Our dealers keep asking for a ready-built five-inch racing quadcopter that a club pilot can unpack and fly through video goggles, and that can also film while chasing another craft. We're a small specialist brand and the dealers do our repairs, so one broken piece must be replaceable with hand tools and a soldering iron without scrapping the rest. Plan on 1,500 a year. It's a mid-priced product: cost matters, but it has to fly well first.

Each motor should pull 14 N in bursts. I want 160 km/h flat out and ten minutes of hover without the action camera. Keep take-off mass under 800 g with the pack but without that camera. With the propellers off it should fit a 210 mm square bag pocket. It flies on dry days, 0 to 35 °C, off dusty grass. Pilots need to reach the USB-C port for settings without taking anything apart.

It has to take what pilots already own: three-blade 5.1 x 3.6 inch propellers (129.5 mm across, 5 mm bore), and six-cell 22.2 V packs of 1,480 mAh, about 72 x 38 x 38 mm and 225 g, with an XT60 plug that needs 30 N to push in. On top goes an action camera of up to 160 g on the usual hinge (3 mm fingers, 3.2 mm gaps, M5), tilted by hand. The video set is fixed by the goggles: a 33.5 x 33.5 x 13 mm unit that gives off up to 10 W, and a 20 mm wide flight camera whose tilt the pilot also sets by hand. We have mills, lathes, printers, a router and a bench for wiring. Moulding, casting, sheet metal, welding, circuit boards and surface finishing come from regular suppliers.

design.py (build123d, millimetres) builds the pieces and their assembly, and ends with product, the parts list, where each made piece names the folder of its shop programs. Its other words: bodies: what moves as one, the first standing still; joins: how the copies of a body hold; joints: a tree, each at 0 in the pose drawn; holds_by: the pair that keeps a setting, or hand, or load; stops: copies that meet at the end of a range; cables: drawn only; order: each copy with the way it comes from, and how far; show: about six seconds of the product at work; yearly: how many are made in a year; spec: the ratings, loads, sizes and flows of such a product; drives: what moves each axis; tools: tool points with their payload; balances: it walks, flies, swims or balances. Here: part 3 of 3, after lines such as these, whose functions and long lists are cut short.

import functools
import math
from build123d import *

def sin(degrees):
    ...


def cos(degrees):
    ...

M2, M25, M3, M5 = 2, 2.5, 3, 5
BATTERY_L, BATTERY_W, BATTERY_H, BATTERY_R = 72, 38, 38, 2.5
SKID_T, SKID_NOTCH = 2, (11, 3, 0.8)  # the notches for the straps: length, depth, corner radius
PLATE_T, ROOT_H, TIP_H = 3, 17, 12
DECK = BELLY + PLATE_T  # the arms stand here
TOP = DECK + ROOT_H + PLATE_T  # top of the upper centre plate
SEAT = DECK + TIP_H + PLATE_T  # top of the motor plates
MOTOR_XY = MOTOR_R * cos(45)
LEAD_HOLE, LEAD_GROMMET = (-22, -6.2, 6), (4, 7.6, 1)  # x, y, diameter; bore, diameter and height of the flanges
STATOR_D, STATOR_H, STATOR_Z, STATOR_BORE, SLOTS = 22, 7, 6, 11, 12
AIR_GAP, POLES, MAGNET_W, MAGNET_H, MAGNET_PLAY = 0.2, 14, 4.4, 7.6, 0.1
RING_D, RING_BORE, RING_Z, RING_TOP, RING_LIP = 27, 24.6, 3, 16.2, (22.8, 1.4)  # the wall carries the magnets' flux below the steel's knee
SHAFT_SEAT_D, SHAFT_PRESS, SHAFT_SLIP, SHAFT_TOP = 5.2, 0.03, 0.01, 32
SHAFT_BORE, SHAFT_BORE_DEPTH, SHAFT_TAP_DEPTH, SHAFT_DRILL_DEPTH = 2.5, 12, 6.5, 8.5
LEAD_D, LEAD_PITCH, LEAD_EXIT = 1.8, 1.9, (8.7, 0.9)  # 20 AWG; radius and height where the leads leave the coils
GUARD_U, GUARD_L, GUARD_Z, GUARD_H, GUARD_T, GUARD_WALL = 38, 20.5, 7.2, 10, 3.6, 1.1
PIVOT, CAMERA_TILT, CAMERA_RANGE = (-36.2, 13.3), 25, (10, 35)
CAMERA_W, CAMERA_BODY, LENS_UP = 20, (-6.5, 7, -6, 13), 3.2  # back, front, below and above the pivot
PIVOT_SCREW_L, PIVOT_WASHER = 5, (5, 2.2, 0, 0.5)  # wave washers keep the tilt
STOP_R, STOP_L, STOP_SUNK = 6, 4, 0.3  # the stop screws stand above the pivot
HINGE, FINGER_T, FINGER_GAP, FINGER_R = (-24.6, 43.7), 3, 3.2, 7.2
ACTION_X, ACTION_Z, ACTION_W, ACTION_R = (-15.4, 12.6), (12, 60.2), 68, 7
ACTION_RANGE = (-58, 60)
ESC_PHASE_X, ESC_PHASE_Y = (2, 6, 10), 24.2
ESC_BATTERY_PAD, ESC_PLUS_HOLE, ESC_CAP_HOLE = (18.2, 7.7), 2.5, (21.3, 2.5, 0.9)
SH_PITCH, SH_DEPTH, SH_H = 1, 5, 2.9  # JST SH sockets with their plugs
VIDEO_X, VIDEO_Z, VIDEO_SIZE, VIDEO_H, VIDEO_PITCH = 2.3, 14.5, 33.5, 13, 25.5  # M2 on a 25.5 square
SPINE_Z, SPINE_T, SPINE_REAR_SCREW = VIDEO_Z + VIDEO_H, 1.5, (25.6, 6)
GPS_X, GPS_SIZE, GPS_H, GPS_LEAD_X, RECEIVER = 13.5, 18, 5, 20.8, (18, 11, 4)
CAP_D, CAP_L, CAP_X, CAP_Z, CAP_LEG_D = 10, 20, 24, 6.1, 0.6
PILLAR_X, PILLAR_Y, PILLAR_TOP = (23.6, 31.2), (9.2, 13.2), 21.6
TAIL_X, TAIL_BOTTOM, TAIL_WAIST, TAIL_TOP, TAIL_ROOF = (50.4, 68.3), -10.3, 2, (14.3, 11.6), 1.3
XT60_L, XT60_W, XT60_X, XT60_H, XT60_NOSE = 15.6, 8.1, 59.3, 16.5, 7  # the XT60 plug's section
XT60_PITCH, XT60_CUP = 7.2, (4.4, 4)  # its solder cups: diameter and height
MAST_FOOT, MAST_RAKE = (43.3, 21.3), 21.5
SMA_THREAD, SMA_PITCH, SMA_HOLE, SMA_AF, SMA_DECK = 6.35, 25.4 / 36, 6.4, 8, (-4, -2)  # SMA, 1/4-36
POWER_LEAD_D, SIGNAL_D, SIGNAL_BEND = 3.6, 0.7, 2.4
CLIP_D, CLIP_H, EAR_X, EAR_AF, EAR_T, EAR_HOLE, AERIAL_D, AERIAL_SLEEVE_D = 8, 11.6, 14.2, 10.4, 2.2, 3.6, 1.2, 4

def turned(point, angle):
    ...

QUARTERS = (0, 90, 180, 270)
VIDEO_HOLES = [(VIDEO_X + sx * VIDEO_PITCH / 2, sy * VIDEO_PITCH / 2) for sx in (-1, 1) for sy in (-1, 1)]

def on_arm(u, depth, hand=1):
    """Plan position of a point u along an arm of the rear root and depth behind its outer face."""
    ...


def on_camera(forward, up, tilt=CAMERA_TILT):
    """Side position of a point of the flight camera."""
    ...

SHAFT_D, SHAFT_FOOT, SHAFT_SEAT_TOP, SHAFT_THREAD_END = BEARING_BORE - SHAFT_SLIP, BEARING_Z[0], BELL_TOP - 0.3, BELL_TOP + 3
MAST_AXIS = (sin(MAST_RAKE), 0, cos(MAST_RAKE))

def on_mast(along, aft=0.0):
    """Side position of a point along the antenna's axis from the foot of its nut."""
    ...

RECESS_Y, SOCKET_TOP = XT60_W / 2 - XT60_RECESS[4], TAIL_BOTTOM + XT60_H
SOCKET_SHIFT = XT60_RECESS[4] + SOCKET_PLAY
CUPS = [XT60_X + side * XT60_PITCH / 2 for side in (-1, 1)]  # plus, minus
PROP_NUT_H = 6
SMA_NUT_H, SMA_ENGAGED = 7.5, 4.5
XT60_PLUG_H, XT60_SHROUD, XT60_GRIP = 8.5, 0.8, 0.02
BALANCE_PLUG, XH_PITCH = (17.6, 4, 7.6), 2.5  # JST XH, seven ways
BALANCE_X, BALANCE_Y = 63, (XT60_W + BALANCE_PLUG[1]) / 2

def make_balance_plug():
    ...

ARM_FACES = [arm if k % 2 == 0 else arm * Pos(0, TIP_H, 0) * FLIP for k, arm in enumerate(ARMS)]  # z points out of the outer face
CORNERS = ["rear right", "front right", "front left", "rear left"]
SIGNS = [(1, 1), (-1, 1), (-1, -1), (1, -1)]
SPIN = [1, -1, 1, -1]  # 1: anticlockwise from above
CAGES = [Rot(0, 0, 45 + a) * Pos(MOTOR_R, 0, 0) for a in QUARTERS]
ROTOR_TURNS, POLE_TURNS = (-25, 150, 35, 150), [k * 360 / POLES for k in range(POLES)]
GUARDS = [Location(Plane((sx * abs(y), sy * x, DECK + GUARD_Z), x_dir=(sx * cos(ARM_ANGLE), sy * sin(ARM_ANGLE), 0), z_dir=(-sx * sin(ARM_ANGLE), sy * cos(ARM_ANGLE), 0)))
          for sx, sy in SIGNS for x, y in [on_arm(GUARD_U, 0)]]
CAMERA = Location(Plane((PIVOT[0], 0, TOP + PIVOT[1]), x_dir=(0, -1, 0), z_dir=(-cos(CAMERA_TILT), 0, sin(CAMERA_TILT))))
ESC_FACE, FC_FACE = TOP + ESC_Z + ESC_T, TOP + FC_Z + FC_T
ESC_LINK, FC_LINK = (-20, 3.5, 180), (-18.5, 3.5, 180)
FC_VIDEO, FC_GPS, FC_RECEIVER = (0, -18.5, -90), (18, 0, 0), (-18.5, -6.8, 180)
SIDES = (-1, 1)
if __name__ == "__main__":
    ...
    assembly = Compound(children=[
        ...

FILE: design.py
        Pos(BALANCE_X, BALANCE_Y, TOP + TAIL_BOTTOM - XT60_PLUG_H) * make_balance_plug(),  # Balance plug-1
    ])


# ---------------------------------------------------------------- cables
def cable(d, colour, stations, start):
    return {"d": d, "finish": f"{colour} plastic",
            "through": [[start if k == 0 else "frame", [round(v, 2) for v in p], [round(v, 3) for v in way.normalized()]] for k, (p, way) in enumerate(stations)]}


def wire(d, colour, points, first, last, start="frame", held=()):
    """A lead through points, leaving along first and arriving along last. It is straight between two held points; elsewhere it follows the arcs through its neighbours."""
    points = [Vector(p) for p in points]
    ways = [(b - a) * ((c - b).length / (b - a).length) + (c - b) * ((b - a).length / (c - b).length) for a, b, c in zip(points, points[1:], points[2:])]
    ways = [Vector(first), *ways, Vector(last)]
    for k in held:
        ways[k] = points[held[1]] - points[held[0]]
    return cable(d, colour, zip(points, ways), start)


def by_flank_arm(signs, u, off, up):
    """A point u along a flank arm, off its outer face and up from the deck."""
    out, along = on_arm(u, -off)
    return (signs[0] * along, signs[1] * out, DECK + up)


def motor_lead(signs, k):
    """From the coils under the base's bridge, over the cage's edge, through the guard, and up into the side pod to a pad of the speed controller. k: -1 outermost and lowest, to 1."""
    sx, sy = signs
    lie, guard = LEAD_D / 2 + 0.25, GUARD_Z + k * LEAD_PITCH
    points = [*[(sx * (MOTOR_XY - r), sy * (MOTOR_XY - k * LEAD_PITCH), SEAT + LEAD_EXIT[1]) for r in (LEAD_EXIT[0], RING_D / 2 - 2)],
              (sx * (58.5 - k * 0.2), sy * (MOTOR_XY - 1 - k * LEAD_PITCH), SEAT + LEAD_EXIT[1] + 0.2),
              by_flank_arm(signs, 58.4, 5.8 - k * 1.3, 11.8 + k * 2.6),
              by_flank_arm(signs, GUARD_U + GUARD_L / 2 - 1.5, lie, guard), by_flank_arm(signs, GUARD_U - GUARD_L / 2 + 1.5, lie, guard),
              by_flank_arm(signs, 20.1 + k * 1.6, 2.2 - k * 0.4, 12.4 + k * 0.8), by_flank_arm(signs, 16.7 + k * 1.8, 0.5 - k * 0.7, 18.9 + k * 0.1),
              (sx * (13.5 + k * 1.7), sy * (42.7 - k * 1.4), TOP + 2.2), (sx * (8.6 + k * 2.2), sy * (35 - k * 0.8), TOP + 3.4),
              (sx * ESC_PHASE_X[k + 1], sy * (ESC_PHASE_Y + 2.2), ESC_FACE + LEAD_D / 2 - 0.05), (sx * ESC_PHASE_X[k + 1], sy * ESC_PHASE_Y, ESC_FACE + LEAD_D / 2)]
    return wire(LEAD_D, "black", points, (-sx, 0, 0), (0, -sy, 0), held=(4, 5))


def bent_wire(d, colour, corners, radius, start="frame"):
    """A lead that runs straight from corner to corner and rounds each."""
    stations = [(edge @ s, edge % s) for edge in FilletPolyline(*corners, radius=radius).wire().order_edges() for s in ((0, 0.5) if edge.geom_type == GeomType.CIRCLE else (0,))]
    return cable(d, colour, [*stations, (Vector(corners[-1]), Vector(corners[-1]) - Vector(corners[-2]))], start)


def ribbon(colours, corners, across):
    """Signal wires side by side, in the order of their socket's pins; across points from pin 1, the red supply wire, to the last pin."""
    return [bent_wire(SIGNAL_D, colour, [Vector(p) + Vector(across) * (k - (len(colours) - 1) / 2) * SH_PITCH for p in corners], SIGNAL_BEND) for k, colour in enumerate(colours)]


def u_turn(start, far, end):
    """From start out to a place in plan, up or down, and back to end."""
    return [start, (*far, start[2]), (*far, end[2]), end]


def power_lead(colour, side, way, cup, angle):
    """From the speed controller's pad along the capacitor, over the socket's shoulder and at an angle into the side of its solder cup."""
    lane, z, r = CAP_D / 2 + POWER_LEAD_D / 2 + 0.3, TOP + SOCKET_TOP + XT60_CUP[1] / 2, XT60_CUP[0] / 2
    points = [(ESC_BATTERY_PAD[0] + 0.5, ESC_BATTERY_PAD[1] - 0.4, ESC_FACE + POWER_LEAD_D / 2), (PILLAR_X[1], lane, z - 1), (CAP_X + CAP_L - 3, lane, z),
              *[(*p, z) for p in way], (cup - r * cos(angle), r * sin(angle), z)]
    return wire(POWER_LEAD_D, colour, [(x, side * y, z) for x, y, z in points], (1, 0, 0), (cos(angle), -side * sin(angle), 0))


def battery_loop(y0, y1, x, z):
    """From the pack's rear face, aft and up to a plug."""
    r, z = min(x - BATTERY_L / 2, 20), z + SKID_T  # the pack lies on the skid plate
    bend = [(x - r + r * sin(a), y0 + (y1 - y0) * a / 400, z + r - r * cos(a)) for a in (0, 45, 90)]
    return [(BATTERY_L / 2, y0, z), *bend[x - r < BATTERY_L / 2 + 3:], (x, y1, PLUG_FOOT)]


ESC_WIRES, FC_WIRES = ESC_FACE + SH_H / 2, FC_FACE + SH_H / 2
PLUG_FOOT = TOP + TAIL_BOTTOM - XT60_PLUG_H
REAR_LEFT = SIGNS[3]
# Supply: the six-cell pack gives 22.2 V (25.2 V full) and 160 A in bursts, through the XT60 plug and the two heavy leads to the speed controller.
# Each motor takes up to 40 A from its own 55 A bridge by three leads; it has no brake and no encoder, and its speed comes from the back-EMF.
# The eight-wire link carries pack voltage, ground, four throttle lines, current and telemetry to the flight controller.
# The flight controller makes 12 V 2 A for the video unit and its camera (six wires), 5 V 2 A for satellite module and receiver (four each), and 3.3 V 0.5 A for itself.
# Only the video unit's plug has six ways; the two four-way plugs have one pin-out, so no lead fits a socket that would harm it.
# The radio's disarm switch and the failsafe stop the motors; pulling the XT60 plug cuts all power.
# A racing pack has no fuse or protection board, which would cut the motors in flight. The speed controller's shunt amplifier feeds the analogue input of each channel's processor,
# which throttles back on overload, and its over-current comparator, which shuts the gates at 222 A; a blocked rotor gives no zero crossings, and its channel stops.
# The flight controller throttles back to 60 A once the set burst time is used up, and warns of low voltage; the charger watches each cell through the balance plug.
CABLES = [
    *[motor_lead(signs, k) for signs in SIGNS for k in (-1, 0, 1)],
    *[wire(POWER_LEAD_D, colour, battery_loop(y, 0, XT60_X + dx, z), (1, 0, 0), (0, 0, 1)) for colour, y, dx, z in (("red", -7, -3.6, 9), ("black", 0, 3.6, 6))],
    *[wire(1.2, "red" if k == 3 else "black", battery_loop(BALANCE_Y, BALANCE_Y, BALANCE_X + k * XH_PITCH, 8 - k * 1.4), (1, 0, 0), (0, 0, 1)) for k in range(-3, 4)],
    power_lead("red", -1, [(49.5, 4.3)], CUPS[0], 42), power_lead("black", 1, [(50, 5), (CUPS[0], 4.2)], CUPS[1], 35),
    *ribbon(["red", "black", "white", "white", "white", "white", "yellow", "green"], u_turn((*ESC_LINK[:2], ESC_WIRES), (ESC_LINK[0] - 3, ESC_LINK[1]), (*FC_LINK[:2], FC_WIRES)), (0, -1, 0)),
    *ribbon(["red", "black", "white", "grey", "brown", "yellow"], u_turn((*FC_VIDEO[:2], FC_WIRES), (0, FC_VIDEO[1] - 3), (0, -VIDEO_SIZE / 2, TOP + VIDEO_Z + 3.5)), (1, 0, 0)),
    *ribbon(["red", "black", "white", "yellow"], [(*FC_GPS[:2], FC_WIRES), (GPS_LEAD_X, FC_GPS[1], FC_WIRES), (GPS_LEAD_X, FC_GPS[1], TOP + SPINE_Z + SPINE_T)], (0, 1, 0)),
    *ribbon(["red", "black", "white", "yellow"], u_turn((*FC_RECEIVER[:2], FC_WIRES), LEAD_HOLE[:2], (-RECEIVER[0] / 2, -3, DECK + 2)), (0, -1, 0)),
    wire(1.2, "black", [(on_camera(CAMERA_BODY[0], 5)[0], -3, TOP + on_camera(CAMERA_BODY[0], 5)[1]), (-21.5, 0, TOP + 15.3), (VIDEO_X - VIDEO_SIZE / 2, 3.5, TOP + 17.5)],
         (cos(CAMERA_TILT), 0, -sin(CAMERA_TILT)), (1, 0, 0), "flight camera"),
    wire(1.2, "brown", [(VIDEO_X + VIDEO_SIZE / 2, 6, TOP + 19.5), (28, 4, TOP + 19), (on_mast(-5.7, -3.5)[0], 0, TOP + on_mast(-5.7, -3.5)[1])], (1, 0, 0), (cos(MAST_RAKE), 0, -sin(MAST_RAKE))),
    wire(0.9, "black", [(RECEIVER[0] / 2, -2, DECK + 2), (19, -9, DECK + 4), (22, -28, DECK + 8),
                        *[by_flank_arm(REAR_LEFT, *p) for p in ((19.6, -7, 11), (22.2, -1.8, 11.8), (25.3, 0.6, 12.3), (30, 0.7, 13), (49, 0.6, 12.9), (59, 0.6, 10.2), (73, 0.6, 9))],
                        (CAGES[3] * Pos(EAR_X - AERIAL_SLEEVE_D / 2, 0, DECK + TIP_H / 2)).position], (1, 0, 0), (1, -1, 0)),
]


# ---------------------------------------------------------------- the product
def copies(name, numbers):
    return [f"{name}-{n}" for n in numbers]


def share(name, k, each):
    """The copies of a piece that belong to the k-th corner or root."""
    return copies(name, range(k * each + 1, (k + 1) * each + 1))


def put(names, way=None, travel=30, **more):
    step = {"put": [names] if isinstance(names, str) else names, **more}
    return {**step, "from": [round(v, 4) for v in way], "travel": travel} if way else step


ABOVE, BELOW = (0, 0, 1), (0, 0, -1)
LOOK = tuple(CAMERA.z_axis.direction)


def from_both_sides(name, each=1):
    return [put(share(name, k, each), (0, side, 0), 15) for k, side in enumerate(SIDES)]

def cage_steps(k):
    """Builds a motor, screws it to its plate with posts and wedge, and sets that on the arms' tips."""
    n = k + 1
    screws = [*share("Upper cage screw", k, 2), f"Wedge screw-{n}"]
    clip = [put("Aerial clip-1", BELOW, 15), put("Receiver aerial-1", (cos(45), sin(45), 0), 45)] if k == 3 else []
    magnets = [put(name, path=[[*turned((-2, 0), ROTOR_TURNS[k] + a), 0], [0, 0, -15]]) for name, a in zip(share("Magnet", k, POLES), POLE_TURNS)]
    return [
        {"group": f"rotor {n}", "steps": [put(f"Bell-{n}"), put(f"Shaft-{n}", BELOW, 35), put(f"Flux ring-{n}", BELOW, 10), *magnets, put(f"End play ring-{n}", BELOW, 15)]},
        {"group": f"motor {n}", "steps": [put(f"Motor base-{n}"),
                                          *[put([f"Bearing outer ring-{2 * k + j}", f"Bearing inner ring-{2 * k + j}"], way, 10) for j, way in ((1, BELOW), (2, ABOVE))],
                                          put([f"Stator core-{n}", f"Stator winding-{n}"], ABOVE, 15), put(f"@rotor {n}", ABOVE, 15),
                                          put(f"Shaft washer-{n}", BELOW, 5), put(f"Shaft screw-{n}", BELOW, 10)]},
        {"group": f"cage {n}", "steps": [put(f"Motor plate-{n}"), put([*share("Cage post", k, 2), f"Tip wedge-{n}"], BELOW, 10), put(screws, ABOVE, 10),
                                         put(f"@motor {n}", ABOVE, 10), put(share("Motor screw", k, 4), BELOW, 20), *clip]},
        put(f"@cage {n}", ABOVE, 20), put(f"Cage plate-{n}", BELOW, 10), put(share("Lower cage screw", k, 3), BELOW, 10)]


ORDER = [
    put("Lower plate-1"), put(copies("Arm", range(1, 9)), ABOVE, 10), put(share("Root post", 0, 4), ABOVE, 20), put(share("Belly screw", 0, 4), BELOW, 10),
    put(share("Root clamp", 0, 4), ABOVE, 20), put(share("Stack spacer", 0, 4), ABOVE, 25), put(share("Spacer screw", 0, 4), BELOW, 10), put("Receiver-1", ABOVE, 25),
    {"group": "upper plate", "steps": [put("Upper plate-1"), put(share("Press nut", 0, 4), BELOW, 5), put("Lead grommet-1", ABOVE, 6)]}, put("@upper plate", ABOVE, 35),
    put(["Front deck screw-1", "Rear deck screw-1"], ABOVE, 10), *[put(f"Clamp screw-{k + 1}", (cos(a), sin(a), 0), 20) for k, a in enumerate(QUARTERS)],
    *[step for k in range(4) for step in cage_steps(k)],
    *[put(f"Tip screw-{k + 1}", tuple(face.z_axis.direction), 10) for k, face in enumerate(ARM_FACES)],
    *[put(f"Lead guard-{k + 1}", tuple(place.z_axis.direction), 8) for k, place in enumerate(GUARDS)],
    {"group": "tail", "steps": [put("Tail-1"), *from_both_sides("Pillar insert"), put(share("Bridge insert", 0, 2), ABOVE, 5), put("Socket insert-1", (0, 1, 0), 6),
                                put("Antenna socket-1", path=[[-9 * MAST_AXIS[0], 0, -9 * MAST_AXIS[2]], [-25, 0, 0]]), put("Socket nut-1", MAST_AXIS, 10),
                                put("Battery socket-1", path=[[0, SOCKET_SHIFT, 0], [0, 0, -25]]), put("Socket screw-1", (0, 1, 0), 8)]},
    {"group": "speed controller", "steps": [put("Speed controller-1"), put(["Link socket-1", "Capacitor-1"], ABOVE, 5), put(share("Lower grommet", 0, 4), ABOVE, 8)]},
    put("@speed controller", ABOVE, 35), put("@tail", (1, 0, 0), 35), put(share("Tail sleeve", 0, 2), ABOVE, 30), put(share("Tail screw", 0, 2), ABOVE, 30),
    {"group": "flight controller", "steps": [put("Flight controller-1"), put(["Link socket-2", "Unit socket-1", "Receiver socket-1", "Receiver socket-2", "USB socket-1"], ABOVE, 5),
                                             put(share("Upper grommet", 0, 4), ABOVE, 8)]},
    put("@flight controller", ABOVE, 30), put(share("Stack screw", 0, 4), ABOVE, 25),
    put("Nose block-1", ABOVE, 15), put(share("Nose block screw", 0, 2), ABOVE, 15), put(["Left cheek-1", "Right cheek-1"], ABOVE, 15), *from_both_sides("Cheek foot screw", 2),
    {"group": "flight camera", "steps": [put(["Flight camera-1", "Camera lens-1"]), put("Bezel-1", LOOK, 12)]}, put("@flight camera", LOOK, 25),
    *from_both_sides("Pivot washer"), *from_both_sides("Pivot screw"), *from_both_sides("Stop screw"),
    {"group": "spine", "steps": [put("Spine-1"), put("Finger mount-1", ABOVE, 10), put(copies("Spine screw", (7, 8)), BELOW, 10), put("Video unit-1", BELOW, 10),
                                 put(share("Spine screw", 0, 4), ABOVE, 10), put("Satellite module-1", ABOVE, 10)]},
    put("@spine", ABOVE, 25), put(copies("Spine screw", (5, 6)), ABOVE, 10), *from_both_sides("Cheek screw", 2),
    put("Canopy-1", ABOVE, 55), *from_both_sides("Front canopy screw"), *from_both_sides("Rear canopy screw"), put(share("Pod sleeve", 0, 2), ABOVE, 10), put(share("Pod screw", 0, 2), ABOVE, 15),
    put(["Antenna nut-1", "Antenna-1"], MAST_AXIS, 10), put("Holder-1", ABOVE, 20), put("Hinge screw-1", (0, -1, 0), 25), put("Action camera-1", (0, -1, 0), 60),
    put(["Propeller CCW-1", "Propeller CCW-2", "Propeller CW-1", "Propeller CW-2"], ABOVE, 16), put(share("Propeller nut", 0, 4), ABOVE, 10),
    put("Battery pad-1", BELOW, 10), put(["Battery-1", "Battery plug-1"], BELOW, 15), put("Balance plug-1", BELOW, 15), put("Skid plate-1", BELOW, 15), put(share("Strap", 0, 2), in_place="threaded"),
]


def made(folder, material, finish):
    return {"folder": folder, "material": material, "finish": finish}


def bought(name, finish, **more):
    return {"bought": name, "finish": finish, **more}


def thread(male, d, pitch, start, end):
    return {"male": male, "d": d, "pitch": pitch, "from": list(start), "to": list(end)}


CARBON = "phenolic laminate"
ALLOY, SHEET, BLACK, STEEL = "aluminium 7075-T6", "aluminium 6061-T6", "#1b1b1d plastic", "blackened steel"
WEAVE, ANODISED, BRIGHT = "#232426 plastic", "#1d1d20 anodised", "stainless steel"
STATOR, PACK = "wound stator 2207, 12 slots, 1750 rpm/V, 25 V 40 A", "lithium polymer pack 6S 22.2 V 1480 mAh 150C"
PACK_LEADS = "lead set of the pack: XT60 plug, 60 A, 180 A in bursts, with a 7-way JST XH balance plug"  # the balance plug hangs on its own wires, tucked beside the other
FLIGHT_CAMERA, ANTENNA = "digital FPV camera, 1/1.3 inch sensor, 155 degree lens", "5.8 GHz circular antenna, 90 mm, SMA"
SLEEVE = bought("compression limiter for M3, 4.5 x 3.2 x 3", "zinc steel", material="steel", grams=0.2)
ROTOR_NAMES = [f"{corner} rotor" for corner in CORNERS]
PROPELLERS = ["Propeller CCW-1", "Propeller CW-1", "Propeller CCW-2", "Propeller CW-2"]
# The screws that get thread lock, by the piece that they go into; those that are undone for canopy, action camera and video unit get none
LOCKED = {"Flight camera-1": share("Pivot screw", 0, 2) + share("Stop screw", 0, 2), "Nose block-1": share("Cheek foot screw", 0, 4),
          "Root post-1": ["Belly screw-1", "Rear deck screw-1"], "Root post-2": ["Belly screw-2"], "Root post-3": ["Belly screw-3", "Front deck screw-1"], "Root post-4": ["Belly screw-4"],
          "Press nut-2": ["Tail screw-1"], "Press nut-3": ["Tail screw-2"], "Socket insert-1": ["Socket screw-1"]}
for k, n in enumerate(range(1, 5)):
    LOCKED.update({f"Shaft-{n}": [f"Shaft screw-{n}"], f"Motor base-{n}": share("Motor screw", k, 4), f"Root clamp-{n}": [f"Clamp screw-{n}"],
                   f"Stack spacer-{n}": [f"Spacer screw-{n}", f"Stack screw-{n}"],
                   f"Tip wedge-{n}": [f"Wedge screw-{n}", f"Lower cage screw-{3 * n}", *copies("Tip screw", (2 * k + 1, 2 * n % 8 + 2))],
                   **{f"Cage post-{2 * k + j}": [f"Upper cage screw-{2 * k + j}", f"Lower cage screw-{3 * k + j}"] for j in (1, 2)}})

product = {
    "name": "Five-inch FPV racing quadcopter",
    "yearly": 1500,
    "pieces": {
        "Lower plate": made("lower_plate", CARBON, WEAVE), "Upper plate": made("upper_plate", CARBON, WEAVE), "Arm": made("arm", CARBON, WEAVE),
        "Motor plate": made("motor_plate", CARBON, WEAVE), "Cage plate": made("cage_plate", CARBON, WEAVE),
        "Spine": made("spine", SHEET, ANODISED), "Left cheek": made("left_cheek", SHEET, ANODISED), "Right cheek": made("right_cheek", SHEET, ANODISED),
        "Root post": made("root_post", ALLOY, ANODISED), "Root clamp": made("root_clamp", ALLOY, ANODISED), "Tip wedge": made("tip_wedge", ALLOY, ANODISED),
        "Cage post": made("cage_post", ALLOY, ANODISED), "Stack spacer": made("stack_spacer", ALLOY, ANODISED), "Nose block": made("nose_block", ALLOY, ANODISED),
        "Finger mount": made("finger_mount", ALLOY, ANODISED), "Motor base": made("motor_base", ALLOY, ANODISED), "Bell": made("bell", ALLOY, "#c8141e anodised"),
        "Flux ring": made("flux_ring", "free-cutting steel 11SMnPb30", "#26262a paint"),
        "Shaft": {**made("shaft", "titanium grade 2", "titanium"),
                  "threads": [thread(True, M5, 0.8, (0, 0, SHAFT_TOP), (0, 0, SHAFT_THREAD_END)), thread(False, M25, 0.45, (0, 0, SHAFT_FOOT), (0, 0, SHAFT_FOOT + SHAFT_TAP_DEPTH))]},
        "Canopy": made("canopy", "PA6", BLACK), "Tail": made("tail", "PA6", BLACK), "Lead guard": made("lead_guard", "PC", "#3a3b3e plastic"),
        "Bezel": made("bezel", "TPU", BLACK), "Holder": made("holder", "TPU", BLACK), "Aerial clip": made("aerial_clip", "TPU", BLACK),
        "Battery pad": made("battery_pad", "rubber", "black rubber"), "Skid plate": made("skid_plate", "PC", BLACK),
        "Speed controller": made("speed_controller", "FR4", "#17181a plastic"), "Flight controller": made("flight_controller", "FR4", "#17181a plastic"),
        **{f"Propeller {hand}": bought(f"balanced three-blade racing propeller 5.1 x 3.6 inch, 5 mm bore, {hand}", "#4a4b4e plastic", material="PC", grams=4) for hand in ("CCW", "CW")},
        "Stator core": bought(STATOR, "#2f5a3a paint", material="electrical steel M270-35A", grams=8), "Stator winding": bought(STATOR, "copper", material="copper", grams=5.5),
        "Magnet": bought("arc magnet N52H, 24.6 x 22.4 x 7.6, 4.4 wide", "nickel", material="steel", grams=0.27),
        "Bearing outer ring": {"bought": "BEARING 684"}, "Bearing inner ring": {"bought": "BEARING 684"},
        "End play ring": {"bought": "ORING 4x1"}, "Shaft washer": {"bought": "ISO7089 M2.5"}, "Shaft screw": {"bought": "ISO7380 M2.5x5"},
        "Propeller nut": bought("low flanged nylon-insert propeller nut M5, 6 high", STEEL, material="steel", grams=1.7, threads=[thread(False, M5, 0.8, (0, 0, 0), (0, 0, PROP_NUT_H))]),
        "Clamp screw": bought("ISO7380 M3x16", BRIGHT), "Belly screw": bought("ISO7380 M3x8", STEEL),
        "Front deck screw": bought("ISO7380 M3x8", STEEL), "Rear deck screw": bought("ISO10642 M3x8", STEEL),
        "Tip screw": bought("ISO7380 M3x8", BRIGHT), "Wedge screw": bought("ISO7380 M3x8", BRIGHT), "Upper cage screw": bought("ISO7380 M3x8", STEEL), "Lower cage screw": bought("ISO10642 M3x8", STEEL),
        "Motor screw": bought("ISO10642 M3x6", STEEL), "Spacer screw": bought("ISO10642 M3x8", STEEL), "Stack screw": bought("ISO7380 M3x20", STEEL), "Press nut": {"bought": "CLINCH M3"},
        "Nose block screw": bought("ISO7380 M3x10", STEEL), "Cheek screw": bought("ISO10642 M2x5", STEEL), "Stop screw": bought("ISO4026 M2x4", STEEL), "Pivot washer": bought("DIN137 M2", STEEL),
        "Pivot screw": bought("button head socket screw M2 x 5", STEEL, material="steel", grams=0.15, threads=[thread(True, M2, 0.4, (0, 0, 0), (0, 0, -PIVOT_SCREW_L))]),
        "Cheek foot screw": bought("ISO7045 M2x5", STEEL), "Spine screw": bought("ISO7045 M2x5", STEEL), "Tail screw": bought("ISO7380 M3x8", STEEL), "Pillar insert": {"bought": "INSERT M3x4"}, "Bridge insert": {"bought": "INSERT M2x3"},
        "Socket insert": {"bought": "INSERT M2x3"}, "Socket screw": bought("ISO4026 M2x4", STEEL), "Tail sleeve": SLEEVE,
        "Front canopy screw": bought("ISO7380 M3x10", BRIGHT), "Rear canopy screw": bought("ISO7380 M3x8", BRIGHT), "Pod screw": bought("ISO7380 M3x10", BRIGHT),
        "Hinge screw": bought("ISO7380 M5x18", BRIGHT), "Pod sleeve": SLEEVE,
        "Lead grommet": bought("rubber grommet, 4 mm bore, 6 mm hole, 3 mm panel", "black rubber", material="rubber", grams=0.15),
        "Lower grommet": bought("silicone stack grommet M3, 4 mm hole, 2 mm board", "#b8202a plastic", material="silicone", grams=0.1),
        "Upper grommet": bought("silicone stack grommet M3, 4 mm hole, 1.6 mm board", "#b8202a plastic", material="silicone", grams=0.1),
        "USB socket": bought("USB-C receptacle, 16 pins", BRIGHT, material="stainless steel 304", grams=0.8),
        "Link socket": bought("JST SH socket with plug, 8 ways", "white plastic", material="PA6", grams=0.25),
        "Unit socket": bought("JST SH socket with plug, 6 ways", "white plastic", material="PA6", grams=0.2),
        "Receiver socket": bought("JST SH socket with plug, 4 ways", "white plastic", material="PA6", grams=0.15),
        "Capacitor": bought("electrolytic capacitor 1000 uF 35 V, low ESR, 10 x 20", "#1c2238 plastic", material="aluminium", grams=2.6),
        "Receiver": bought("2.4 GHz radio receiver 5 V 0.5 W, sleeved", BLACK, material="FR4", grams=1.5),
        "Receiver aerial": bought("2.4 GHz dipole aerial", "#2a2a2c plastic", material="PVC", grams=1),
        "Satellite module": bought("shielded satellite positioning module without compass, 5 V 0.2 W, 18 x 18 x 5", "#b9a27c plastic", material="ceramic", grams=7),
        "Video unit": bought("digital video air unit 7.4 to 26.4 V 10 W, 33.5 x 33.5 x 13", "#55585c paint", material="aluminium", grams=16,
                             threads=[thread(False, M2, 0.4, (x - VIDEO_X, y, VIDEO_H), (x - VIDEO_X, y, 0)) for x, y in VIDEO_HOLES]),
        "Flight camera": bought(FLIGHT_CAMERA, "#202124 paint", material="aluminium", grams=15,
                                threads=[thread(False, M2, 0.4, (side * CAMERA_W / 2, up, 0), (side * (CAMERA_W / 2 - 3), up, 0)) for side in SIDES for up in (0, STOP_R)]),
        "Camera lens": bought(FLIGHT_CAMERA, "#30343c plastic", material="glass", grams=1),
        "Antenna": bought(ANTENNA, BLACK, material="ABS", grams=6),
        "Antenna nut": bought(ANTENNA, "gold", material="brass", grams=2, threads=[thread(False, SMA_THREAD, SMA_PITCH, (0, 0, 0), (0, 0, SMA_ENGAGED))]),
        "Antenna socket": bought("SMA right-angle bulkhead socket with pigtail", "gold", material="brass", grams=3, threads=[thread(True, SMA_THREAD, SMA_PITCH, (0, 0, SMA_ENGAGED), (0, 0, SMA_DECK[0]))]),
        "Socket nut": bought("SMA panel nut 1/4-36", "gold", material="brass", grams=0.3, threads=[thread(False, SMA_THREAD, SMA_PITCH, (0, 0, 0), (0, 0, 1.7))]),
        "Battery socket": bought("XT60 connector, male, 60 A, 180 A in bursts", "#e0b010 plastic", material="PA6", grams=4),
        "Battery": bought(PACK, "#242528 plastic", material="PVC", grams=219), "Battery plug": bought(PACK_LEADS, "#1b1b1d plastic", material="PA6", grams=4),
        "Balance plug": bought(PACK_LEADS, "#1b1b1d plastic", material="PA6", grams=1),
        "Strap": bought("hook-and-loop strap, 10 x 200", "#19191a fabric", material="fabric", grams=2.5),
        "Action camera": bought("action camera with its own cell", "#222326 plastic", material="PC", grams=153, prop=True),
    },
    "bodies": {
        "frame": ["Lower plate-1"],
        **{name: [*[f"{piece}-{k + 1}" for piece in ("Shaft", "Bell", "Flux ring", "End play ring", "Shaft washer", "Shaft screw", "Propeller nut")], PROPELLERS[k],
                  *share("Magnet", k, POLES), *share("Bearing inner ring", k, 2)] for k, name in enumerate(ROTOR_NAMES)},
        "flight camera": ["Flight camera-1", "Camera lens-1", "Bezel-1", *share("Pivot washer", 0, 2), *share("Pivot screw", 0, 2), *share("Stop screw", 0, 2)],
        "action camera": ["Holder-1", "Action camera-1"],
    },
    "joins": [
        *[join for k in range(4) for n in [k + 1] for join in (
            [f"Shaft-{n}", f"Bell-{n}", "press"], [f"Bell-{n}", f"Flux ring-{n}", "glue"], [f"Stator core-{n}", f"Motor base-{n}", "glue"],
            *[[magnet, f"Flux ring-{n}", "glue"] for magnet in share("Magnet", k, POLES)],
            *[[outer, f"Motor base-{n}", "press"] for outer in share("Bearing outer ring", k, 2)], [f"Press nut-{n}", "Upper plate-1", "press"])],
        *[[screw, holder, "glue"] for holder, screws in LOCKED.items() for screw in screws],  # medium thread lock, which a key undoes
        *[[f"Lead guard-{k + 1}", f"Arm-{n}", "glue"] for k, n in enumerate((4, 3, 8, 7))],  # double-sided tape
        ["Receiver-1", "Lower plate-1", "glue"], ["Satellite module-1", "Spine-1", "glue"], ["Battery pad-1", "Lower plate-1", "glue"],  # double-sided tape
        *[[insert, "Tail-1", "press"] for insert in [*share("Pillar insert", 0, 2), *share("Bridge insert", 0, 2), "Socket insert-1"]],  # knurled, and melted in
        ["Link socket-1", "Speed controller-1", "solder"], ["Capacitor-1", "Speed controller-1", "solder"],
        *[[socket, "Flight controller-1", "solder"] for socket in ("Link socket-2", "Unit socket-1", "Receiver socket-1", "Receiver socket-2", "USB socket-1")],
        ["Action camera-1", "Holder-1", "snap"], ["Camera lens-1", "Flight camera-1", "glue"],
        ["Battery plug-1", "Battery socket-1", "press"],  # plugged in by hand and held by its split contacts
        ["Receiver aerial-1", "Aerial clip-1", "press"], ["Bezel-1", "Flight camera-1", "press"],  # soft pieces, stretched on by hand
        *[[strap, held, "tie"] for strap in share("Strap", 0, 2) for held in ("Battery-1", "Skid plate-1")],  # drawn tight and shut by hook and loop
    ],
    "joints": [
        *[{"name": name, "type": "hinge", "on": "frame", "moves": name, "at": [sx * MOTOR_XY, sy * MOTOR_XY, SEAT + STATOR_Z], "axis": [0, 0, 1]} for name, (sx, sy) in zip(ROTOR_NAMES, SIGNS)],
        {"name": "flight camera tilt", "type": "hinge", "on": "frame", "moves": "flight camera", "at": [PIVOT[0], 0, TOP + PIVOT[1]], "axis": [0, 1, 0],
         "range": [tilt - CAMERA_TILT for tilt in CAMERA_RANGE], "holds_by": ["Pivot washer-1", "Left cheek-1"]},  # a key reaches both pivot screws through the canopy
        {"name": "action camera tilt", "type": "hinge", "on": "frame", "moves": "action camera", "at": [HINGE[0], 0, TOP + HINGE[1]], "axis": [0, 1, 0],
         "range": list(ACTION_RANGE), "holds_by": ["Finger mount-1", "Holder-1"]},
    ],
    "stops": [{"joint": "flight camera tilt", "at": tilt - CAMERA_TILT, "between": ["Stop screw-1", "Left cheek-1"]} for tilt in CAMERA_RANGE],
    # 1750 rpm/V gives 5.5 mN m an ampere: 0.11 N m at 20 A, 0.22 N m at 40 A, and 38,850 rpm unloaded at 22.2 V
    "drives": [{"joint": name, "by": [f"Stator core-{k + 1}", f"Flux ring-{k + 1}"], "rated": 0.11, "peak": 0.22, "speed": 38850 * 6, "brake": False} for k, name in enumerate(ROTOR_NAMES)],
    "tools": [{"on": "Holder-1", "at": [HINGE[0], 0, TOP + HINGE[1] + sum(ACTION_Z) / 2], "payload_kg": 0.16}],
    "balances": True,  # it flies
    "cables": CABLES,
    "order": ORDER,
    "show": [
        {"move": {"action camera tilt": 35, "flight camera tilt": 8, **{name: 120 * spin for name, spin in zip(ROTOR_NAMES, SPIN)}}, "seconds": 1.5},
        {"move": {name: 2160 * spin for name, spin in zip(ROTOR_NAMES, SPIN)}, "seconds": 3, "steady": True},
        {"move": {"action camera tilt": 0, "flight camera tilt": -12, **{name: 2880 * spin for name, spin in zip(ROTOR_NAMES, SPIN)}}, "seconds": 1.5},
    ],
    # 720 g at take-off, without the action camera; the battery's plug takes 30 N to push in, and each motor pulls up to 14 N
    "spec": {"grams": 720, "volts": 22.2, "loads": [{"on": "Battery socket-1", "newtons": 30, "way": [0, 0, 1]},
                                                    *[{"on": f"Motor plate-{k + 1}", "newtons": 14, "way": [0, 0, 1]} for k in range(4)]]},
}
